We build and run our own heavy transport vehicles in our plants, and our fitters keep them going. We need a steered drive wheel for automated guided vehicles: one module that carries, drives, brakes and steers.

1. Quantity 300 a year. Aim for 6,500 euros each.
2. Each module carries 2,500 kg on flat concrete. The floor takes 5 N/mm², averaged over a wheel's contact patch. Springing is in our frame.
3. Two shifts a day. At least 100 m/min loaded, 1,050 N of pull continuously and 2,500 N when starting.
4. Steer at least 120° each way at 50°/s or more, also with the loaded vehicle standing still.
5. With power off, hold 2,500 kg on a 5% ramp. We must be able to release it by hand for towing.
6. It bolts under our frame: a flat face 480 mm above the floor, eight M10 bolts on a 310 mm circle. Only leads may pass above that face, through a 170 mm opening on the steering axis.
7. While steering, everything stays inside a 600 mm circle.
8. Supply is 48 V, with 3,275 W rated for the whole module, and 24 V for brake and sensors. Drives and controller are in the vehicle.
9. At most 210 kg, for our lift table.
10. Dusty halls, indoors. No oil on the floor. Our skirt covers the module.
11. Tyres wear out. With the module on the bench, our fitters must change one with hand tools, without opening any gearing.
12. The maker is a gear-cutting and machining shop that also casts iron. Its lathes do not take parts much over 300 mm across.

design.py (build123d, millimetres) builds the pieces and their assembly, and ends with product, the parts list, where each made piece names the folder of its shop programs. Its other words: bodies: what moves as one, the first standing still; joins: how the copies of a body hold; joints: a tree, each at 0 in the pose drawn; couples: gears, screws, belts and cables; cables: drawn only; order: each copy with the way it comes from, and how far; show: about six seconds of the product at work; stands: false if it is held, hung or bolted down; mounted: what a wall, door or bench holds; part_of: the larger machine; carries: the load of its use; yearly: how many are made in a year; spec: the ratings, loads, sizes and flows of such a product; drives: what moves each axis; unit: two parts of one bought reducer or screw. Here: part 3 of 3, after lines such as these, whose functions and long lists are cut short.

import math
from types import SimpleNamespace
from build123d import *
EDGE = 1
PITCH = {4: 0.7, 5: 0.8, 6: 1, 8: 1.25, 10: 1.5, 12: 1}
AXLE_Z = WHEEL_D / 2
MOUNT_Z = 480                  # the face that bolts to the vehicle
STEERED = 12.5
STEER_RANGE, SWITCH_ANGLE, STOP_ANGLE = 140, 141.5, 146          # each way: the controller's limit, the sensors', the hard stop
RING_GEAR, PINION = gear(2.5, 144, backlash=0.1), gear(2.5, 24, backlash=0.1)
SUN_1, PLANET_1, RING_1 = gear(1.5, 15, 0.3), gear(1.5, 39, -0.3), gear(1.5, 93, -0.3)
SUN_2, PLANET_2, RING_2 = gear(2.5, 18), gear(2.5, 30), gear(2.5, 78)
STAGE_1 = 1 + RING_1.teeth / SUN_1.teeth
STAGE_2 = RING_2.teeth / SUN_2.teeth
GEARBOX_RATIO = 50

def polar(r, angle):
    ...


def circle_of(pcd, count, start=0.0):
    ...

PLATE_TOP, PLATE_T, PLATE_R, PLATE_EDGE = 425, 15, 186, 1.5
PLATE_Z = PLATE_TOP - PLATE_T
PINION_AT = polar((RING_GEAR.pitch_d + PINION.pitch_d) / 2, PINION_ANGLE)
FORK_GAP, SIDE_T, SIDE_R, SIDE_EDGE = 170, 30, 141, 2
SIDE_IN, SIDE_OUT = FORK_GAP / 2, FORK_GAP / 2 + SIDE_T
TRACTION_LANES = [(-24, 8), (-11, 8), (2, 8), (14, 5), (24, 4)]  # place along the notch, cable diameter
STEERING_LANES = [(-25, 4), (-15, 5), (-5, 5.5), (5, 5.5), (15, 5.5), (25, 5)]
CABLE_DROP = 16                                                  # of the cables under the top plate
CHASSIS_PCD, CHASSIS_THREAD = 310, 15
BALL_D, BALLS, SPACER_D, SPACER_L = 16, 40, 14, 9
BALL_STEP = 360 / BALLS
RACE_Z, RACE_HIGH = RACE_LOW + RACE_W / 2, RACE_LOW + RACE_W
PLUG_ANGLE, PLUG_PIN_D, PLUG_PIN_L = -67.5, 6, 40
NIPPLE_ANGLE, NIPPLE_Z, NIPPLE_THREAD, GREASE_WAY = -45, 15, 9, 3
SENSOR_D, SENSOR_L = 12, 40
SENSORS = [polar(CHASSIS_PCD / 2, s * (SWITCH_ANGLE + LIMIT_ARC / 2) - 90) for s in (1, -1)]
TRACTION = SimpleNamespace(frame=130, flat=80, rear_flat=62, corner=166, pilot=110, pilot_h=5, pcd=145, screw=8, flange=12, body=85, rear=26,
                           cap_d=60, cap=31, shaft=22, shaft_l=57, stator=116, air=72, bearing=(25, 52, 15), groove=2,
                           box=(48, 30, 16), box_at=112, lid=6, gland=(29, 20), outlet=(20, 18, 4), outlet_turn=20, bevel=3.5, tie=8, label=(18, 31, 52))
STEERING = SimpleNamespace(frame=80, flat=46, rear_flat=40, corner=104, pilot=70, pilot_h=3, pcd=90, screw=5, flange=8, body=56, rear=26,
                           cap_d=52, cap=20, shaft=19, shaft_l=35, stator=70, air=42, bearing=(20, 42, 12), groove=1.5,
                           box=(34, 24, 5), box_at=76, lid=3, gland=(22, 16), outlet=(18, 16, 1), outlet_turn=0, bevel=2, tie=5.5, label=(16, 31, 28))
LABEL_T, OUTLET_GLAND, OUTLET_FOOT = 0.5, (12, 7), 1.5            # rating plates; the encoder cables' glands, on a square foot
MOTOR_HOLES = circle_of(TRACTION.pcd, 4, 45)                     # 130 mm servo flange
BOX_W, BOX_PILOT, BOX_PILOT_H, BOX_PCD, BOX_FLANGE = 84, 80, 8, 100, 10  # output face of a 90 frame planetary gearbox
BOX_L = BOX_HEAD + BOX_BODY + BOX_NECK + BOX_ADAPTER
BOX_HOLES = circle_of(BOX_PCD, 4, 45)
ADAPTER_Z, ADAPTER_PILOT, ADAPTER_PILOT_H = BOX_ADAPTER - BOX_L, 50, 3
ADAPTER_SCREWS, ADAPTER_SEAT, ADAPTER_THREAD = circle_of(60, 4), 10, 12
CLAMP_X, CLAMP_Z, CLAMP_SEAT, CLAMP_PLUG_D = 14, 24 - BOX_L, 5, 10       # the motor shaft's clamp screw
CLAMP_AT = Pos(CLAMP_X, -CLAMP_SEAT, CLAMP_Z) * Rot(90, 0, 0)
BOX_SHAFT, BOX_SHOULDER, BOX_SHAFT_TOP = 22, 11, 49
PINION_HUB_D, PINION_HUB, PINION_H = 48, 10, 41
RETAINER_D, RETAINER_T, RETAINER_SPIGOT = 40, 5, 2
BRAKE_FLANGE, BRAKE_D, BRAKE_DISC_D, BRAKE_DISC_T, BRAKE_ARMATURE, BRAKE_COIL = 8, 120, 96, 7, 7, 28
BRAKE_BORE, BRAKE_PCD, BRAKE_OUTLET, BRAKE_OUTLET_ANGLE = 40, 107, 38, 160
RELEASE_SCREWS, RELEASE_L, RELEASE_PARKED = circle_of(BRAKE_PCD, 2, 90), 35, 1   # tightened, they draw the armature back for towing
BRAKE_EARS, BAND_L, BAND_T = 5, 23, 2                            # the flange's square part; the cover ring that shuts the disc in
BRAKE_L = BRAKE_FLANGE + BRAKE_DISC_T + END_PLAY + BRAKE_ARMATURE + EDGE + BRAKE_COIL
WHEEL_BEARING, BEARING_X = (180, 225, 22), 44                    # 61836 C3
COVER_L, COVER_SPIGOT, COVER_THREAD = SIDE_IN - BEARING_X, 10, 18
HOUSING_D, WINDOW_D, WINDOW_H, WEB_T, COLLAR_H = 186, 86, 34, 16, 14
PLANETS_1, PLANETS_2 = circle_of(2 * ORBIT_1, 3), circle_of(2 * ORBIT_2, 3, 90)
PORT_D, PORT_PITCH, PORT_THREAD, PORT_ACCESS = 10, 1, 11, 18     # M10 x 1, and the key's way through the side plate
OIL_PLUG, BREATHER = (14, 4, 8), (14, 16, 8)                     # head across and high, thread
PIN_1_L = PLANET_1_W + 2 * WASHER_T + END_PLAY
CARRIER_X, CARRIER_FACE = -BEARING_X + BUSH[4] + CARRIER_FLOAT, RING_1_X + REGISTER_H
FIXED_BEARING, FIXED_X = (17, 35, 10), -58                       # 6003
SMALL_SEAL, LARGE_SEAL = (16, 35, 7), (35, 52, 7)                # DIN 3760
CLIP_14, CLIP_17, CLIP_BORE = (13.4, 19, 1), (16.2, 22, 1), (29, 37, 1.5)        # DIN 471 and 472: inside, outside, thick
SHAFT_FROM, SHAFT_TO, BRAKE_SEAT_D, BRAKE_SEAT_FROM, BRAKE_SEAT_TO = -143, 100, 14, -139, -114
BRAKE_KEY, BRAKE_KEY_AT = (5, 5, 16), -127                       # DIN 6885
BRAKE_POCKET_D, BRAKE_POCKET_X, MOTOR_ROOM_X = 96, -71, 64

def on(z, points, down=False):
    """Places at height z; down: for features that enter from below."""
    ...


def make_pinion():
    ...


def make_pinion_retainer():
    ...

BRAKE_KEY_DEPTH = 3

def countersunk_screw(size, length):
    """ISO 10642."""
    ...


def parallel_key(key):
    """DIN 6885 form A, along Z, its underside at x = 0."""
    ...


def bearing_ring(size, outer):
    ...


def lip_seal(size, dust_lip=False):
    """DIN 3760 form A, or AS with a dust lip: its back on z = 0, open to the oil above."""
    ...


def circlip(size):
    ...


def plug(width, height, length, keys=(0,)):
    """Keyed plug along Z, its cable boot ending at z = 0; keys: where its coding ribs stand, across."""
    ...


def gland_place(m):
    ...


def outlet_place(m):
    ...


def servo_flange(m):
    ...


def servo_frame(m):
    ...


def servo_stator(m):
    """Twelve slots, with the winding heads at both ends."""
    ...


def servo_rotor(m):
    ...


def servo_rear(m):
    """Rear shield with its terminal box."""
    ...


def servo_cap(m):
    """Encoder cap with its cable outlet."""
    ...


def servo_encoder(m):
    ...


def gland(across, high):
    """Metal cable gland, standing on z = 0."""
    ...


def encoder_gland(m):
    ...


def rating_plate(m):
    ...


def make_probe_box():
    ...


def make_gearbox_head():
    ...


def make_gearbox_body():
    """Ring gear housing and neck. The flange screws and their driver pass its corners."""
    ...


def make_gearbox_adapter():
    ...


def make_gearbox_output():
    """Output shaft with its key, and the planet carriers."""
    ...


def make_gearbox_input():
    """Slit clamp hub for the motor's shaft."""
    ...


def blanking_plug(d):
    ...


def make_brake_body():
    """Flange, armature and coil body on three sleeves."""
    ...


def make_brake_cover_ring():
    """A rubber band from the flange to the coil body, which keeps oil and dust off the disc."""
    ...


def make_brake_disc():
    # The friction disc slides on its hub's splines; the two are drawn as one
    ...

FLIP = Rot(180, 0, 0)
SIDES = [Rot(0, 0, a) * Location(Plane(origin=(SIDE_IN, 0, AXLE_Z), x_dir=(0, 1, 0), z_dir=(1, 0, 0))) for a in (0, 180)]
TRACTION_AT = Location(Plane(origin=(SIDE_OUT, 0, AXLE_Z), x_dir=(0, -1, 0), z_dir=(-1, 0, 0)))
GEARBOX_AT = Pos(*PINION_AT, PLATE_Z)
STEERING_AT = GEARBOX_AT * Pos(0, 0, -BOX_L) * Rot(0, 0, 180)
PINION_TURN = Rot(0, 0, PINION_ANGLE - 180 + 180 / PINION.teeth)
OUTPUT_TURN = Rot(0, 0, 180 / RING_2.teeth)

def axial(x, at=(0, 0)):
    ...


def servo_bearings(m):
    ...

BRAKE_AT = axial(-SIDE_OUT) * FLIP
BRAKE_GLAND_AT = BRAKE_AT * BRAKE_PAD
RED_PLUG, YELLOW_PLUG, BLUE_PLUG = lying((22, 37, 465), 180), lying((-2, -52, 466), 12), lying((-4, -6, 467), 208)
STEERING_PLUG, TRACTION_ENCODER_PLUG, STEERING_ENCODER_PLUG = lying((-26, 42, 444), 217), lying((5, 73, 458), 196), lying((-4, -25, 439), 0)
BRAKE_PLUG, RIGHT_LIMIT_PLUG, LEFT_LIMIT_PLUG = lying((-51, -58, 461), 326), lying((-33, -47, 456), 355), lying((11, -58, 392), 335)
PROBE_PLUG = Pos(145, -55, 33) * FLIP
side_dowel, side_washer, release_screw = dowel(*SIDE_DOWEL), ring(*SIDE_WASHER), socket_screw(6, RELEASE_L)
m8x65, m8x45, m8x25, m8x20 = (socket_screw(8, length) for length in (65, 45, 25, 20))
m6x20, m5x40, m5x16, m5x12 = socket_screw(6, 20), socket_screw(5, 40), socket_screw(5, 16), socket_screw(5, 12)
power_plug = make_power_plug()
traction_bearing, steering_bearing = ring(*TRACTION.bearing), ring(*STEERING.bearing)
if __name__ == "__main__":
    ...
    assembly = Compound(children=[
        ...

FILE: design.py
        axial(FIXED_X) * bearing_ring(FIXED_BEARING, False),  # Fixed bearing inner-1
        axial(FIXED_X) * bearing_ring(FIXED_BEARING, True),  # Fixed bearing outer-1
        axial(FIXED_X - CLIP_17[2]) * circlip(CLIP_17),  # Small circlip-1
        axial(FIXED_X - CLIP_BORE[2]) * circlip(CLIP_BORE),  # Bore circlip-1
        axial(BRAKE_POCKET_X) * lip_seal(SMALL_SEAL),  # Brake side seal-1
        axial(SIDE_IN + COVER_SPIGOT) * FLIP * lip_seal(LARGE_SEAL),  # Motor side seal-1
        axial(BRAKE_KEY_AT, (BRAKE_SEAT_D / 2 - BRAKE_KEY_DEPTH, 0)) * parallel_key(BRAKE_KEY),  # Brake key-1
        BRAKE_AT * make_brake_body(),  # Brake body-1
        BRAKE_AT * make_brake_disc(),  # Brake disc-1
        BRAKE_AT * make_brake_cover_ring(),  # Brake cover ring-1
        *[BRAKE_AT * place * release_screw for place in on(BRAKE_L + RELEASE_PARKED, RELEASE_SCREWS)],  # Brake release screw
        axial(BRAKE_SEAT_FROM - CLIP_14[2]) * circlip(CLIP_14),  # Hub circlip-1
        BRAKE_AT * Pos(0, 0, BRAKE_L) * blanking_plug(BRAKE_BORE),  # Brake dust cap-1
        BRAKE_GLAND_AT * gland(*OUTLET_GLAND),  # Brake gland-1
        *[SIDES[1] * place * m8x20 for place in on(SIDE_T + BRAKE_EARS, MOTOR_HOLES)],  # Brake screw
        TRACTION_AT * servo_flange(TRACTION),  # Traction flange-1
        TRACTION_AT * servo_frame(TRACTION),  # Traction frame-1
        TRACTION_AT * servo_stator(TRACTION),  # Traction stator-1
        TRACTION_AT * Rot(0, 0, -90) * servo_rotor(TRACTION),  # Traction rotor-1
        *[TRACTION_AT * place * traction_bearing for place in servo_bearings(TRACTION)],  # Traction motor bearing
        TRACTION_AT * servo_rear(TRACTION),  # Traction rear shield-1
        TRACTION_AT * servo_encoder(TRACTION),  # Traction encoder-1

        TRACTION_AT * servo_cap(TRACTION),  # Traction cap-1
        TRACTION_AT * gland_place(TRACTION) * gland(*TRACTION.gland),  # Traction gland-1
        TRACTION_AT * outlet_place(TRACTION) * encoder_gland(TRACTION),  # Traction encoder gland-1
        TRACTION_AT * rating_plate(TRACTION),  # Traction rating plate-1
        Pos(SIDE_OUT + TRACTION.flange, 2 - TRACTION.flat / 2, AXLE_Z - TRACTION.frame / 2) * make_probe_box(),  # Probe box-1
        *[SIDES[0] * place * m8x25 for place in on(SIDE_T + TRACTION.flange, MOTOR_HOLES)],  # Traction screw
        GEARBOX_AT * make_gearbox_head(),  # Gearbox head-1
        GEARBOX_AT * make_gearbox_body(),  # Gearbox body-1
        GEARBOX_AT * make_gearbox_adapter(),  # Gearbox adapter-1
        *[GEARBOX_AT * place * m5x40 for place in on(ADAPTER_SEAT - BOX_L, ADAPTER_SCREWS, down=True)],  # Adapter screw
        GEARBOX_AT * PINION_TURN * make_gearbox_output(),  # Gearbox output-1
        GEARBOX_AT * make_gearbox_input(),  # Gearbox input-1
        GEARBOX_AT * CLAMP_AT * m5x16,  # Clamp screw-1
        GEARBOX_AT * CLAMP_AT * Pos(0, 0, BOX_W / 2 - CLAMP_SEAT) * blanking_plug(CLAMP_PLUG_D),  # Gearbox plug-1
        *[GEARBOX_AT * place * m6x20 for place in on(-BOX_FLANGE, BOX_HOLES, down=True)],  # Gearbox screw
        GEARBOX_AT * Pos(0, 0, BOX_SHOULDER) * PINION_TURN * make_pinion(),  # Pinion-1
        GEARBOX_AT * Pos(0, 0, BOX_SHOULDER + PINION_H) * make_pinion_retainer(),  # Pinion retainer-1
        GEARBOX_AT * Pos(0, 0, BOX_SHOULDER + PINION_H + RETAINER_T) * countersunk_screw(6, 16),  # Pinion screw-1
        STEERING_AT * servo_flange(STEERING),  # Steering flange-1
        STEERING_AT * servo_frame(STEERING),  # Steering frame-1
        STEERING_AT * servo_stator(STEERING),  # Steering stator-1
        STEERING_AT * servo_rotor(STEERING),  # Steering rotor-1
        *[STEERING_AT * place * steering_bearing for place in servo_bearings(STEERING)],  # Steering motor bearing
        STEERING_AT * servo_rear(STEERING),  # Steering rear shield-1
        STEERING_AT * servo_encoder(STEERING),  # Steering encoder-1
        STEERING_AT * servo_cap(STEERING),  # Steering cap-1
        STEERING_AT * gland_place(STEERING) * gland(*STEERING.gland),  # Steering gland-1
        STEERING_AT * outlet_place(STEERING) * encoder_gland(STEERING),  # Steering encoder gland-1
        STEERING_AT * rating_plate(STEERING),  # Steering rating plate-1
        *[STEERING_AT * place * m5x16 for place in on(-STEERING.flange, circle_of(STEERING.pcd, 4, 45), down=True)],  # Steering screw
        RED_PLUG * power_plug,  # Red plug-1
        YELLOW_PLUG * power_plug,  # Yellow plug-1
        BLUE_PLUG * power_plug,  # Blue plug-1
        STEERING_PLUG * plug(30, 13, 36),  # Steering plug-1
        TRACTION_ENCODER_PLUG * plug(24, 16, 40, keys=(-5, 5)),  # Traction encoder plug-1
        STEERING_ENCODER_PLUG * plug(17, 11, 34, keys=(3,)),  # Steering encoder plug-1
        BRAKE_PLUG * plug(13, 8, 24),  # Brake plug-1
        RIGHT_LIMIT_PLUG * plug(10, 10, 21, keys=(1,)),  # Right limit plug-1
        LEFT_LIMIT_PLUG * plug(11, 8, 21, keys=(-2, 2)),  # Left limit plug-1
        PROBE_PLUG * plug(9, 8, 15),  # Probe plug-1
    ])


# ---------------------------------------------------------------- the product
def copies(name, count=1, first=1):
    return [f"{name}-{k}" for k in range(first, first + count)]


def each(*names):
    return [f"{name}-1" for name in names]


def made(name, material, finish):
    return {name: {"folder": name.lower().replace(" ", "_"), "material": material, "finish": finish}}


def unit(what, parts):
    """The parts of one bought unit: name -> (finish, material, grams)."""
    return {name: {"bought": what, "finish": finish, "material": material, "grams": grams} for name, (finish, material, grams) in parts.items()}


def bought(name, what, finish, material, **more):
    return {name: {"bought": what, "finish": finish, "material": material, **more}}


def thread(d, start, end, male=False, pitch=None):
    return {"male": male, "d": d, "pitch": pitch or PITCH[d], "from": start, "to": end}


BLACK, BRIGHT, PAINT, NBR = "blackened steel", "steel", "#17181c paint", "rubber NBR"
C45, ALLOY, CASE, BEARING_STEEL, ALUMINIUM = "steel C45", "alloy steel 42CrMo4", "case-hardening steel 16MnCr5", "bearing steel 100Cr6", "aluminium 6063-T6"


def servo(name, what, grams):
    looks = {"flange": (PAINT, ALUMINIUM), "frame": (PAINT, ALUMINIUM), "stator": ("copper", "electrical steel M270-35A"), "rotor": (BRIGHT, C45),
             "motor bearing": (BRIGHT, BEARING_STEEL), "rear shield": (PAINT, ALUMINIUM), "encoder": ("green plastic", "PBT-GF30"),
             "cap": (PAINT, ALUMINIUM), "gland": ("chrome", "brass C360"), "encoder gland": ("chrome", "brass C360"),
             "rating plate": ("aluminium", "aluminium 1050-H14")}
    return unit(what, {f"{name} {part}": (*look, g) for (part, look), g in zip(looks.items(), grams)})


def servo_case(name):
    parts = ("flange", "frame", "stator", "rear shield", "encoder", "cap", "gland", "encoder gland", "rating plate")
    return each(*(f"{name} {part}" for part in parts)) + copies(f"{name} motor bearing", 2)


TRACTION_SERVO = "servo motor 130 frame 48 V 2.5 kW 7.96 Nm 3000 rpm 61 A, shaft 22 x 57, with incremental encoder and winding temperature probe"
STEERING_SERVO = "servo motor 80 frame 48 V 750 W 2.39 Nm 3000 rpm 20 A with multi-turn absolute encoder"
GEARBOX = "planetary gearbox 90 frame 50:1, 120 Nm rated, 240 Nm peak, 22 mm shaft in taper roller bearings"
# Every screw is class 10.9 or better, and goes in with medium-strength thread locker, for which there is no join
SCREWS = {"Limit screw": "M6x25", "Ring screw": "M10x50", "Top screw": "M10x25", "Side screw": "M10x45", "Block screw": "M10x35", "Leg screw": "M10x45",
          "Stack screw": "M8x65", "Brake screw": "M8x20", "Traction screw": "M8x25", "Gearbox screw": "M6x20", "Steering screw": "M5x16",
          "Clamp screw": "M5x16", "Stop screw": "M6x12", "Rim screw": "M8x45", "Grip screw": "M5x12", "Adapter screw": "M5x40"}
# No two signal plugs share a shell or a coding, so none goes into another's socket.
SIGNAL_PLUGS = {"Traction encoder plug": ("shielded 15-pole encoder plug 5 V 1 A", 20), "Steering encoder plug": ("shielded 6-pole encoder plug 5 V 1 A", 12),
                "Brake plug": ("latching 2-pole brake plug 24 V 5 A", 5), "Right limit plug": ("3-pole sensor plug 24 V, coding A", 4),
                "Left limit plug": ("3-pole sensor plug 24 V, coding B", 4)}

PIECES = {
    **made("Outer ring", ALLOY, BLACK), **made("Inner ring", ALLOY, BLACK), **made("Filling plug", ALLOY, BLACK), **made("Limit block", C45, BLACK),
    **made("Top plate", C45, BLACK), **made("Side plate", C45, BLACK), **made("Brake side plate", C45, BLACK), **made("Cross block", C45, BLACK),
    **made("Traction cord grip", "rubber", "black rubber"), **made("Steering cord grip", "rubber", "black rubber"),
    **made("Grip frame", "mild steel S235", BLACK),
    **made("Pinion", CASE, BLACK), **made("Pinion retainer", C45, BLACK),
    **made("Tread", "rubber", "#f07814 plastic"),
    **made("Rim", "ductile iron", PAINT), **made("Output ring", ALLOY, BLACK), **made("Seal cover", C45, BLACK),
    **made("Reducer housing", C45, BRIGHT), **made("Brake side cover", C45, BLACK), **made("Motor side cover", C45, BLACK),
    **made("First ring", ALLOY, BRIGHT), **made("Carrier", CASE, BRIGHT), **made("Input shaft", CASE, BRIGHT),
    **made("First planet", CASE, BRIGHT), **made("Second planet", CASE, BRIGHT),
    **made("First pin", BEARING_STEEL, BRIGHT), **made("Second pin", BEARING_STEEL, BRIGHT),
    **{name: {"bought": f"ISO4762 {size}", "finish": BLACK} for name, size in SCREWS.items()},
    "Cover screw": {"bought": "ISO10642 M5x16", "finish": BLACK}, "Pinion screw": {"bought": "ISO10642 M6x16", "finish": BLACK},
    "Plug pin": {"bought": "ISO2338 6x40"}, "Top dowel": {"bought": "ISO2338 8x24"}, "Side dowel": {"bought": "ISO2338 10x32"},
    "Ball": {"bought": "BALL 16"}, "Cover O-ring": {"bought": "ORING 215x2", "material": NBR}, "Sensor nut": {"bought": "ISO4035 M12x1"},
    "Fixed bearing inner": {"bought": "BEARING 6003"}, "Fixed bearing outer": {"bought": "BEARING 6003"},
    **unit("ball bearing 61836 C3, 180 x 225 x 22", {"Wheel bearing inner": (BRIGHT, BEARING_STEEL, 750), "Wheel bearing outer": (BRIGHT, BEARING_STEEL, 1200)}),
    **bought("Ball spacer", "slewing bearing spacer for 16 mm balls", "ivory plastic", "PA6"),
    **bought("Closing spacer", "flat slewing bearing spacer for 16 mm balls", "ivory plastic", "PA6"),
    **bought("Slewing seal", "slewing bearing lip seal strip, joined to a ring of 240", "#1c1c1e rubber", NBR),
    **bought("Grease nipple", "cup grease nipple DIN 3405 A M6", "zinc steel", "free-cutting steel 11SMnPb30", threads=[thread(6, [0, 0, 0], [0, 0, -5.5], True)]),
    **bought("Limit sensor", "inductive sensor M12 x 1, 24 V 10 mA, flush, 2 mm", "chrome", "brass C360", grams=25,
             threads=[thread(SENSOR_D, [0, 0, 0], [0, 0, 6 - SENSOR_L], True)]),
    **bought("Rim key", "parallel key DIN 6885 A 12 x 8 x 22", BRIGHT, C45), **bought("Brake key", "parallel key DIN 6885 A 5 x 5 x 16", BRIGHT, C45),
    **bought("Wheel seal", "radial shaft seal with dust lip DIN 3760 AS 190 x 215 x 12", "black rubber", NBR),
    **bought("Brake side seal", "radial shaft seal DIN 3760 A 16 x 35 x 7", "black rubber", NBR),
    **bought("Motor side seal", "radial shaft seal DIN 3760 A 35 x 52 x 7", "black rubber", NBR),
    **bought("Oil plug", "screw plug M10 x 1 with captive seal", "zinc steel", "free-cutting steel 11SMnPb30",
             threads=[thread(PORT_D, [0, 0, 0], [0, 0, -OIL_PLUG[2]], True, PORT_PITCH)]),
    **bought("Breather", "gear breather plug M10 x 1 with baffle, filter and captive seal", "brass", "brass C360",
             threads=[thread(PORT_D, [0, 0, 0], [0, 0, -BREATHER[2]], True, PORT_PITCH)]),
    **bought("Side washer", "washer ISO 7092 10, 300 HV", BLACK, C45),
    **bought("Leg cap", "gearbox end cap 19 x 6, rubber on steel", "black rubber", NBR),
    **bought("Stack cap", "gearbox end cap 16 x 4, rubber on steel", "black rubber", NBR),
    **bought("First needle bearing", "drawn cup needle bearing HK1216, 12 x 18 x 16", BRIGHT, BEARING_STEEL, grams=13),
    **bought("Second needle bearing", "drawn cup needle bearing HK2030, 20 x 26 x 30", BRIGHT, BEARING_STEEL, grams=35),
    **bought("First washer", "thrust washer AS1226, 12 x 26 x 1", BRIGHT, "spring steel"),
    **bought("Second washer", "thrust washer AS2035, 20 x 35 x 1", BRIGHT, "spring steel"),
    **bought("Sun washer", "thrust washer AS2035, 20 x 35 x 1", BRIGHT, "spring steel"),
    **bought("Carrier bush", "flanged sintered bush ISO 2795, 20 x 26 x 20", "bronze", "sintered bronze"),
    **bought("Hub circlip", "circlip DIN 471 14 x 1", BLACK, "spring steel", flexible=True),
    **bought("Small circlip", "circlip DIN 471 17 x 1", BLACK, "spring steel", flexible=True),
    **bought("Bore circlip", "circlip DIN 472 35 x 1.5", BLACK, "spring steel", flexible=True),
    **unit("spring-applied holding brake 24 V 25 W 24 Nm with cover ring and hand release",
           {"Brake body": (PAINT, "mild steel S235", 2900), "Brake disc": ("grey", C45, 250), "Brake gland": ("chrome", "brass C360", 6),
            "Brake release screw": ("zinc steel", "bolt steel 23MnB4", 10), "Brake cover ring": ("black rubber", NBR, 22)}),
    **bought("Brake dust cap", "blanking plug 40", "black plastic", "LDPE"),
    **servo("Traction", TRACTION_SERVO, (520, 950, 3500, 2100, 128, 850, 50, 110, 60, 6, 1)),
    **unit(TRACTION_SERVO, {"Probe box": (PAINT, ALUMINIUM, 90)}),
    **servo("Steering", STEERING_SERVO, (130, 270, 1050, 620, 69, 300, 40, 70, 25, 6, 1)),
    **unit(GEARBOX, {"Gearbox head": ("#cfcdc4 paint", ALUMINIUM, 850), "Gearbox body": (PAINT, ALLOY, 1100),
                     "Gearbox output": (BRIGHT, ALLOY, 1200), "Gearbox input": (BRIGHT, C45, 250)}),
    **bought("Gearbox adapter", "motor adapter of the 90 frame gearbox for an 80 frame servo, pilot 70, 4 x M5 on 90", PAINT, ALUMINIUM, grams=400),
    **{name: piece for colour, finish in (("Red", "#d8281c"), ("Yellow", "#f5cf12"), ("Blue", "#62b0ea")) for name, piece in
       bought(f"{colour} plug", f"keyed single-pole power plug 120 A, {colour.lower()}", f"{finish} plastic", "PC V0", grams=30).items()},
    **bought("Gearbox plug", "blanking plug 10", "black plastic", "LDPE"),
    **bought("Steering plug", "keyed 3-pole power plug 45 A", "black plastic", "PC V0", grams=25),
    **{name: {"bought": what, "finish": "black plastic", "material": "PA6-GF30 V0", "grams": grams} for name, (what, grams) in SIGNAL_PLUGS.items()},
    **bought("Probe plug", "keyed 2-pole signal plug", "black plastic", "PA6-GF30 V0", grams=2),
}
PIECES["Gearbox body"]["threads"] = [thread(5, [x, y, ADAPTER_Z], [x, y, ADAPTER_Z + ADAPTER_THREAD]) for x, y in ADAPTER_SCREWS]
PIECES["Gearbox adapter"]["threads"] = [thread(5, [x, y, -BOX_L], [x, y, 12 - BOX_L]) for x, y in circle_of(STEERING.pcd, 4, 45)]
PIECES["Brake body"]["threads"] = [thread(6, [x, y, BRAKE_L - BRAKE_COIL - EDGE], [x, y, BRAKE_L - BRAKE_COIL - EDGE - BRAKE_ARMATURE]) for x, y in RELEASE_SCREWS]
PIECES["Brake release screw"]["threads"] = [thread(6, [0, 0, 0], [0, 0, -RELEASE_L], True)]
PIECES["Gearbox input"]["threads"] = [thread(5, [CLAMP_X, 0.75, CLAMP_Z], [CLAMP_X, 13, CLAMP_Z])]
PIECES["Gearbox output"]["threads"] = [thread(6, [0, 0, BOX_SHAFT_TOP], [0, 0, BOX_SHAFT_TOP - 16])]

THREE, GRIPS = (1, 2, 3), ("Traction cord grip", "Steering cord grip")
BALL_SET = [name for pair in zip(copies("Ball", BALLS), ["Closing spacer-1", *copies("Ball spacer", BALLS - 2), "Closing spacer-2"]) for name in pair]
PLUGS = each("Left limit plug", "Steering encoder plug", "Steering plug", "Right limit plug", "Traction encoder plug", "Brake plug",
             "Red plug", "Yellow plug", "Blue plug")
BRAKE = each("Brake body", "Brake gland", "Brake cover ring") + copies("Brake release screw", 2)
BODIES = {
    "mount": each("Outer ring", "Limit block", "Limit screw"),
    "fork": [*each("Top plate", "Inner ring", "Filling plug", "Plug pin", "Grease nipple", "Cross block", "Side plate", "Brake side plate",
                   "Reducer housing", "Brake side cover", "First ring", "Motor side cover", "Fixed bearing outer", "Bore circlip", "Brake side seal",
                   "Motor side seal", "Breather", "Brake dust cap", "Probe box", "Probe plug", "Gearbox head", "Gearbox body",
                   "Gearbox adapter", "Gearbox plug", "Stop screw", *GRIPS),
             "Limit block-2", "Oil plug-2", *BALL_SET, *BRAKE, *PLUGS, *servo_case("Traction"), *servo_case("Steering"),
             *(copy for name, count in (("Slewing seal", 2), ("Ring screw", 8), ("Top screw", 8), ("Top dowel", 2), ("Limit sensor", 2),
                                        ("Sensor nut", 2), ("Side screw", 16), ("Side washer", 16), ("Side dowel", 2), ("Block screw", 8),
                                        ("Grip frame", 2), ("Grip screw", 4), ("Wheel bearing inner", 2), ("Adapter screw", 4),
                                        ("Leg screw", 3), ("Leg cap", 3), ("Stack screw", 8), ("Stack cap", 8), ("Second pin", 3), ("Second washer", 6),
                                        ("Brake screw", 4), ("Traction screw", 4), ("Gearbox screw", 4), ("Steering screw", 4))
               for copy in copies(name, count))],
    "pinion": each("Pinion", "Gearbox output", "Pinion retainer", "Pinion screw"),
    "steering rotor": each("Steering rotor", "Gearbox input", "Clamp screw"),
    "wheel": [*each("Output ring", "Tread", "Rim", "Rim key", "Oil plug"), *copies("Rim screw", 12), *copies("Seal cover", 2), *copies("Cover screw", 16),
              *copies("Wheel seal", 2), *copies("Cover O-ring", 2), *copies("Wheel bearing outer", 2)],
    "carrier": ["Carrier-1", "Sun washer-1", *copies("Carrier bush", 2), *copies("First pin", 3), *copies("First washer", 6)],
    "input": each("Input shaft", "Traction rotor", "Fixed bearing inner", "Small circlip", "Brake key", "Brake disc", "Hub circlip"),
    **{f"{stage.lower()} planet {k}": [f"{stage} planet-{k}", f"{stage} needle bearing-{k}"] for stage in ("First", "Second") for k in THREE},
}

# Dowels, bushes, shaft seals, end caps and ribbed plugs are sold oversize for their bores, and are drawn at their nominal sizes
# The keyed brake hub is a transition fit
# The faces of the reducer's stack are laid in anaerobic sealant, for which there is no join
JOINS = [
    ["Tread-1", "Rim-1", "overmould"], ["Plug pin-1", "Inner ring-1", "press"],
    ["Steering rotor-1", "Gearbox input-1", "clamp"], ["Gearbox plug-1", "Gearbox adapter-1", "press"], ["Brake disc-1", "Input shaft-1", "press"],
    ["Brake dust cap-1", "Brake body-1", "press"], ["Fixed bearing inner-1", "Input shaft-1", "press"],
    ["Brake side seal-1", "Brake side cover-1", "press"], ["Motor side seal-1", "Motor side cover-1", "press"],
    *([a, b, "press"] for k in (1, 2) for a, b in ((f"Wheel seal-{k}", f"Seal cover-{k}"), (f"Wheel bearing outer-{k}", "Output ring-1"),
                                                   (f"Carrier bush-{k}", "Carrier-1"))),
    *([a, b, "press"] for k in THREE for a, b in ((f"First pin-{k}", "Carrier-1"), (f"Second pin-{k}", "Reducer housing-1"),
                                                  (f"First needle bearing-{k}", f"First planet-{k}"), (f"Second needle bearing-{k}", f"Second planet-{k}"))),
    *([cap, "Brake side cover-1", "press"] for cap in copies("Leg cap", 3)), *([cap, "Motor side cover-1", "press"] for cap in copies("Stack cap", 8)),
    *([pin, "Cross block-1", "press"] for pin in copies("Top dowel", 2) + copies("Side dowel", 2)),
]

X, Z, LEFT, FRONT, BELOW = [1, 0, 0], [0, 0, 1], [-1, 0, 0], [0, -1, 0], [0, 0, -1]


def hinge(name, base, moves, at, axis, **more):
    return {"name": name, "type": "hinge", "on": base, "moves": moves, "at": list(at), "axis": axis, **more}


def put(names, way=None, travel=0):
    return {"put": [names] if isinstance(names, str) else names, **({"from": list(way), "travel": travel} if way else {})}


def group(name, first, *steps):
    return {"group": name, "steps": [put(first), *steps]}


def planet_steps(stage, k):
    return group(f"{stage.lower()} planet {k}", f"{stage} planet-{k}", put(f"{stage} needle bearing-{k}", X, 35))


PLUG_WAY, NIPPLE_WAY = [*polar(-1, PLUG_ANGLE), 0], [*polar(-1, PLUG_ANGLE + NIPPLE_ANGLE), 0]
RIM_KEY_WAY = (Rot(0, 90, 0) * OUTPUT_TURN * Pos(1, 0, 0)).position
FILLING = [*({**put(BALL_SET[k], PLUG_WAY, 55), "turn": {"at": [0, 0, 0], "axis": Z, "angle": -k * BALL_STEP / 2}} for k in range(2 * BALLS - 1, 0, -1)),
           put(BALL_SET[0], PLUG_WAY, 55)]
ORDER = [
    put("Reducer housing-1"), put(copies("Second pin", 3), LEFT, 70), put(copies("Second washer", 3), LEFT, 55),
    *(step for k in THREE for step in (planet_steps("Second", k), put(f"@second planet {k}", LEFT, 55))),
    put(copies("Second washer", 3, 4), LEFT, 20), put("Output ring-1", X, 120),
    put(["Wheel bearing inner-2", "Wheel bearing outer-2"], LEFT, 40),
    put("Brake side cover-1", LEFT, 45), put(copies("Leg screw", 3), LEFT, 75), put(copies("Leg cap", 3), LEFT, 20),
    *(planet_steps("First", k) for k in THREE),
    group("carrier", "Carrier-1", put("Carrier bush-1", LEFT, 25), put("Carrier bush-2", X, 25), put("Sun washer-1", X, 10),
          *(step for k in THREE for step in (group(f"first pin {k}", f"First pin-{k}", put(f"First washer-{k + 3}", LEFT, 35),
                                                   put(f"@first planet {k}", LEFT, 35), put(f"First washer-{k}", LEFT, 20)), put(f"@first pin {k}", X, 35)))),
    put("@carrier", X, 125), put("First ring-1", X, 65),
    put("Input shaft-1", X, 225), put(each("Fixed bearing inner", "Fixed bearing outer"), LEFT, 100),
    put("Small circlip-1", LEFT, 90), put("Bore circlip-1", LEFT, 90), put("Brake side seal-1", LEFT, 85),
    put(["Wheel bearing inner-1", "Wheel bearing outer-1"], X, 65),
    put("Motor side cover-1", X, 65), put(copies("Stack screw", 8), X, 95), put(copies("Stack cap", 8), X, 20), put("Motor side seal-1", X, 20),
    *(step for k, way in ((1, X), (2, LEFT)) for step in (
        group(f"seal cover {k}", f"Seal cover-{k}", *(put(f"{seal}-{k}", [-v for v in way], 20) for seal in ("Wheel seal", "Cover O-ring"))),
        put(f"@seal cover {k}", way, 80), put(copies("Cover screw", 8, 8 * k - 7), way, 30))),
    put("Rim key-1", RIM_KEY_WAY, 15),
    put("Brake side plate-1", LEFT, 60), put(copies("Side washer", 8, 9), LEFT, 10), put(copies("Side screw", 8, 9), LEFT, 55),
    # With the drain shut, oil goes in at the level port until it stands there.
    put("Oil plug-1", LEFT, 55), put("Breather-1", LEFT, 45), put("Oil plug-2", LEFT, 45),
    group("cross block", "Cross block-1", put(copies("Side dowel", 2), LEFT, 20), put(copies("Top dowel", 2), Z, 20)),
    put("@cross block", X, 30), put(copies("Block screw", 4, 5), LEFT, 50),
    group("tyre", "Rim-1", {"put": ["Tread-1"], "in_place": "poured"}), put("@tyre", X, 180), put(copies("Rim screw", 12), X, 100),
    # A flat bar across both top edges clocks the second side plate while its screws are tightened.
    put("Side plate-1", X, 30), put(copies("Side washer", 8), X, 10), put(copies("Side screw", 8), X, 55), put(copies("Block screw", 4), X, 50),
    group("top plate", "Top plate-1", put("Limit block-2", Z, 15), put("Stop screw-1", BELOW, 25),
          put(copies("Limit sensor", 2), BELOW, 25), put(copies("Sensor nut", 2), BELOW, 30)),
    put("@top plate", Z, 40), put(copies("Top screw", 8), Z, 40),
    put("Brake key-1", BELOW, 15), put(BRAKE + each("Brake disc"), LEFT, 35), put(copies("Brake screw", 4), LEFT, 60),
    put("Hub circlip-1", LEFT, 40), put("Brake dust cap-1", LEFT, 15),
    group("slewing bearing", "Inner ring-1", put("Outer ring-1", Z, 55), *FILLING, put("Filling plug-1", PLUG_WAY, 45), put("Plug pin-1", Z, 50),
          put("Grease nipple-1", NIPPLE_WAY, 15), put("Slewing seal-1", Z, 15), put("Slewing seal-2", BELOW, 20),
          put("Limit block-1", BELOW, 15), put("Limit screw-1", Z, 60)),
    put("@slewing bearing", Z, 20), put(copies("Ring screw", 8), Z, 70),
    put(each("Gearbox head", "Gearbox body", "Gearbox output", "Gearbox input"), BELOW, 60),
    # The flange screws go in first, since the motor adapter's corners cover them.
    put(copies("Gearbox screw", 4), BELOW, 130), put("Gearbox adapter-1", BELOW, 40), put(copies("Adapter screw", 4), BELOW, 55),
    put(servo_case("Steering") + each("Steering rotor"), BELOW, 45), put(copies("Steering screw", 4), BELOW, 130),
    put("Clamp screw-1", FRONT, 65), put("Gearbox plug-1", FRONT, 15),
    put("Pinion-1", Z, 65), put("Pinion retainer-1", Z, 20), put("Pinion screw-1", Z, 35),
    put(servo_case("Traction") + each("Traction rotor", "Probe box"), X, 65), put(copies("Traction screw", 4), X, 170), put("Probe plug-1", FRONT, 150),
    # The leads go through the open notches, plug first, and are coiled. Then the grips close the notches from outside.
    *(put(name, Z, 95) for name in PLUGS),
    *(step for k, way in ((1, X), (2, LEFT)) for step in (
        put(f"{GRIPS[k - 1]}-1", way, 15), put(f"Grip frame-{k}", way, 15), put(copies("Grip screw", 2, 2 * k - 1), way, 25))),
]

# Supply and control stand in the vehicle. It fuses each rail (80 A, 25 A, and 2 A at 24 V) and takes back the braking energy;
# its stop circuit takes torque off both drives and drops the brake. At 48 V the frame needs no earth lead.
#   48 V, 61 A (150 A peak), traction drive -> red, yellow and blue plugs -> three 16 mm2 leads -> traction motor
#   48 V, 20 A (40 A peak), steering drive -> steering plug -> three 4 mm2 leads -> steering motor
#   5 V, 0.2 A each, from the drives -> traction and steering encoder plugs -> two shielded black cables -> the motors' encoders
#   24 V, 1.1 A, the traction drive's brake output -> brake plug -> orange two-core cable -> brake coil
#   24 V, 10 mA each, the steering drive's limit inputs -> right and left limit plugs -> three-core cables -> limit sensors
#   5 V, 2 mA, an optional temperature monitor -> probe plug, which hangs under the motor -> two loose leads -> winding probe
# All eleven leads are gripped in the fork and run on for 0.6 to 1 m. Unplugged, as delivered, they lie coiled in the bearing's bore and go with the fork.
# On the vehicle they are drawn up the steering axis as one bundle, clear of the bore, to the vehicle's clamp, with 0.5 m left free.
# They are sheathed torsion cable for 360 deg a metre each way, and the full steering range twists them by 280 deg a metre.
COIL_PITCH, COIL_START = 16, 413                                 # the two sides' leads lie in each other's turns
TRACTION_COIL, STEERING_COIL = (39, 50, 63, 73, 79), (40, 47, 54, 61, 69, 78)    # radius of each lane
RAMP_R, RAMP_FAN, RAMP_ANGLE, RAMP_Z = 53, 0.65, 30, 407         # where the lanes swing from the channel into the coil


def run(start, points, end):
    """A smooth stretch of cable on the fork. Start and end are (place, direction)."""
    path = Spline(start[0], *points, end[0], tangents=(start[1], end[1]), tangent_scalars=(1, 1))
    count = math.ceil(path.length / 8)
    return [["fork", *map(list, start)], *(["fork", list(path @ (k / count))] for k in range(1, count)), ["fork", *map(list, end)]]


def cable(d, finish, *runs):
    return {"d": d, "finish": finish, "through": [point for stretch in runs for point in stretch]}


def into(place, across=0):
    """Where a lead enters a plug's boot, and which way."""
    return (place * Pos(across, 0, 0)).position, place.z_axis.direction


def mouth(place, high, offset=(0, 0)):
    """Where a lead leaves a gland, and which way."""
    return (place * Pos(*offset, high - 2)).position, place.z_axis.direction


def lead(start, finish, up, side, lane, sweep, top, end):
    """From its gland up to a lane of a cord grip (side 0 or 180), along the channel, round the coil and on to its plug."""
    (across, d), radius = (STEERING_LANES[lane], STEERING_COIL[lane]) if side else (TRACTION_LANES[lane], TRACTION_COIL[lane])

    def here(*point):
        return Vector(point).rotate(Axis.Z, side)
    enters, leaves = ((here(x, across, PLATE_Z - CABLE_DROP), here(*LEFT)) for x in (SIDE_OUT + 5, SIDE_IN + 10))
    ramp = here(*polar(RAMP_R + RAMP_FAN * across, RAMP_ANGLE), RAMP_Z)
    coil = [here(*polar(radius, 90 + angle), COIL_START + COIL_PITCH * angle / 360) for angle in range(0, sweep + 1, 45)]
    return cable(d, finish, run(start, up, enters), run(leaves, [ramp, *coil, *top], end))


RED, YELLOW, BLUE, ORANGE, DARK = "#e0391e rubber", "#f5cf12 rubber", "#7fb0ee rubber", "#e8662a rubber", "black rubber"
TRACTION_LEADS = [mouth(TRACTION_AT * gland_place(TRACTION), TRACTION.gland[1], at) for at in circle_of(9.6, 3, 180)]
STEERING_LEADS = [mouth(STEERING_AT * gland_place(STEERING), STEERING.gland[1], at) for at in circle_of(7, 3, 90)]
TRACTION_SIGNAL, STEERING_SIGNAL = (mouth(at * outlet_place(m), OUTLET_GLAND[1]) for at, m in ((TRACTION_AT, TRACTION), (STEERING_AT, STEERING)))
BRAKE_LEAD = mouth(BRAKE_GLAND_AT, OUTLET_GLAND[1])
RIGHT_SENSOR_LEAD, LEFT_SENSOR_LEAD = (((*at, PLATE_TOP - SENSOR_L), BELOW) for at in SENSORS)
SENSOR_WAY = [(70, 147, 366), (115, 144, 367), (137, 94, 380), (141, 52, 389)]       # round the side plate's back edge
PROBE_LEADS = [((SIDE_OUT + TRACTION.flange + x, 2 - TRACTION.flat / 2, 112), FRONT) for x in (3, 7)]
CABLES = [
    lead(TRACTION_LEADS[1], BLUE, [(222, -7, 316), (198, -15, 358), (170, -20, 379)], 0, 0, 495,
         [(2, -50, 447), (46, -46, 442), (57, -5, 455), (31, 10, 463)], into(BLUE_PLUG)),
    lead(TRACTION_LEADS[2], YELLOW, [(231, -2, 307), (211, -3, 348), (170, -8, 379)], 0, 1, 675,
         [(-2, 51, 450), (-43, 41, 455), (-57, 8, 459), (-42, -44, 469)], into(YELLOW_PLUG)),
    lead(TRACTION_LEADS[0], RED, [(218, 4, 319), (198, 3, 347), (165, 2, 377)], 0, 2, 495,
         [(12, -66, 443), (55, -41, 456), (65, 1, 460), (54, 21, 459)], into(RED_PLUG)),
    lead(TRACTION_SIGNAL, DARK, [(263, -20, 259), (255, -19, 293), (232, -17, 317), (196, -14, 335), (161, 2, 370)], 0, 3, 585,
         [(62, 18, 449), (44, 53, 467)], into(TRACTION_ENCODER_PLUG)),
    lead(RIGHT_SENSOR_LEAD, DARK, SENSOR_WAY, 0, 4, 360, [(-59, 30, 465), (-63, -34, 463)], into(RIGHT_LIMIT_PLUG)),
    lead(LEFT_SENSOR_LEAD, DARK, [(-x, y, z) for x, y, z in SENSOR_WAY], 180, 0, 405,
         [(32, 12, 431), (-7, 32, 419), (-30, 8, 401), (-20, -31, 392)], into(LEFT_LIMIT_PLUG)),
    lead(STEERING_SIGNAL, DARK, [(-167, -171, 158), (-146, -169, 180), (-144, -162, 195), (-121, -133, 259), (-142, -48, 326), (-147, -3, 374)],
         180, 1, 450, [(10, 31, 431), (-19, 26, 424), (-32, -6, 429)], into(STEERING_ENCODER_PLUG)),
    lead(STEERING_LEADS[0], RED, [(-166, -203, 185), (-152, -204, 226), (-135, -179, 245), (-124, -130, 278), (-147, -46, 337), (-150, -15, 369)],
         180, 2, 495, [], into(STEERING_PLUG, 6)),
    lead(STEERING_LEADS[2], BLUE, [(-170, -201, 189), (-165, -203, 208), (-134, -197, 272), (-122, -147, 289), (-140, -55, 334), (-146, -17, 378)],
         180, 3, 495, [], into(STEERING_PLUG)),
    lead(STEERING_LEADS[1], YELLOW, [(-148, -209, 202), (-132, -213, 245), (-120, -193, 280), (-118, -147, 295), (-142, -45, 351), (-142, -21, 382)],
         180, 4, 495, [], into(STEERING_PLUG, -6)),
    lead(BRAKE_LEAD, ORANGE, [(-157, -34, 340), (-151, -32, 371)], 180, 5, 450,
         [(44, 51, 453), (-16, 63, 471), (-56, 48, 473), (-71, 15, 469), (-71, -30, 462)], into(BRAKE_PLUG)),
    cable(3, DARK, run(PROBE_LEADS[0], [(124, -54, 100), (123, -55, 84), (133, -55, 58)], into(PROBE_PLUG, -1.5))),
    cable(3, DARK, run(PROBE_LEADS[1], [(133, -55, 100), (137, -56, 78), (147, -55, 55)], into(PROBE_PLUG, 1.5))),
]

TRACTION_TORQUE, STEERING_TORQUE, MOTOR_RPM, EFFICIENCY = 7.96, 2.39, 3000, 0.9
TRACTION_RATIO, MESH_RATIO = STAGE_1 * STAGE_2, RING_GEAR.teeth / PINION.teeth
WHEEL_TORQUE, STEER_TORQUE = TRACTION_TORQUE * TRACTION_RATIO * EFFICIENCY, STEERING_TORQUE * GEARBOX_RATIO * MESH_RATIO * EFFICIENCY * 0.97
WHEEL_LOAD = 2500 * 9.81

product = {
    "name": "AGV steering drive wheel",
    "yearly": 300,
    "pieces": PIECES,
    "bodies": BODIES,
    "joins": JOINS,
    "joints": [
        # The controller's range; past it the limit block covers a sensor, and then meets its twin on the top plate.
        hinge("steer", "mount", "fork", (0, 0, PLATE_TOP + RACE_Z), Z, range=[-STEER_RANGE - STEERED, STEER_RANGE - STEERED]),
        hinge("pinion", "fork", "pinion", (*PINION_AT, PLATE_Z), Z),
        hinge("steering rotor", "fork", "steering rotor", (*PINION_AT, PLATE_Z - BOX_L), Z),
        hinge("drive", "fork", "wheel", (0, 0, AXLE_Z), X),
        hinge("carrier", "fork", "carrier", (0, 0, AXLE_Z), X),
        hinge("input", "fork", "input", (0, 0, AXLE_Z), X),
        *(hinge(f"second planet {k}", "fork", f"second planet {k}", axial(WINDOW_H / 2 - BEARING_X, at).position, X) for k, at in zip(THREE, PLANETS_2)),
        *(hinge(f"first planet {k}", "carrier", f"first planet {k}", axial(CARRIER_FACE + PIN_1_L / 2, at).position, X) for k, at in zip(THREE, PLANETS_1)),
    ],
    "couples": [
        # The steering mesh is open: the vehicle's skirt guards it.
        {"follows": "pinion", "drive": "steer", "ratio": MESH_RATIO, "between": ["Pinion-1", "Outer ring-1"]},
        {"follows": "steering rotor", "drive": "pinion", "ratio": GEARBOX_RATIO, "between": ["Gearbox input-1", "Gearbox output-1"], "unit": True},
        *({"follows": f"second planet {k}", "drive": "drive", "ratio": RING_2.teeth / PLANET_2.teeth, "between": [f"Second planet-{k}", "Output ring-1"]}
          for k in THREE),
        {"follows": "carrier", "drive": "second planet 1", "ratio": -PLANET_2.teeth / SUN_2.teeth, "between": ["Carrier-1", "Second planet-1"]},
        *({"follows": f"first planet {k}", "drive": "carrier", "ratio": -RING_1.teeth / PLANET_1.teeth, "between": [f"First planet-{k}", "First ring-1"]}
          for k in THREE),
        {"follows": "input", "drive": "carrier", "ratio": STAGE_1, "between": ["Input shaft-1", "First planet-1"]},
    ],
    "drives": [
        {"joint": "steer", "by": ["Steering stator-1", "Steering rotor-1"], "rated": round(STEER_TORQUE), "peak": round(2 * STEER_TORQUE),
         "speed": 6 * MOTOR_RPM / GEARBOX_RATIO / MESH_RATIO, "brake": False},
        {"joint": "drive", "by": ["Traction stator-1", "Traction rotor-1"], "rated": round(WHEEL_TORQUE), "peak": round(2.4 * WHEEL_TORQUE),
         "speed": round(6 * MOTOR_RPM / TRACTION_RATIO), "brake": True},
    ],
    "cables": CABLES,
    "order": ORDER,
    "show": [{"move": {"drive": 240}, "seconds": 1.2}, {"move": {"steer": 90 - STEERED, "drive": 360}, "seconds": 1.5}, {"move": {"drive": 600}, "seconds": 1},
             {"move": {"steer": -90 - STEERED, "drive": 720}, "seconds": 3}, {"move": {"steer": 0, "drive": 1080}, "seconds": 1.7}],
    "carries": [{"on": ["Tread-1"], "newtons": WHEEL_LOAD, "way": Z}],
    "stands": False,
    "mounted": ["Outer ring-1"],
    "part_of": "automated guided vehicle",
    "spec": {"grams": 165000, "volts": 48, "watts": 3275, "size": [None, None, MOUNT_Z], "mates": [["Outer ring-1", f"PCD {CHASSIS_PCD}"]],
             "loads": [{"joint": "drive", "newton_metres": round(2.4 * WHEEL_TORQUE)}, {"joint": "steer", "newton_metres": round(2 * STEER_TORQUE)}]},
}
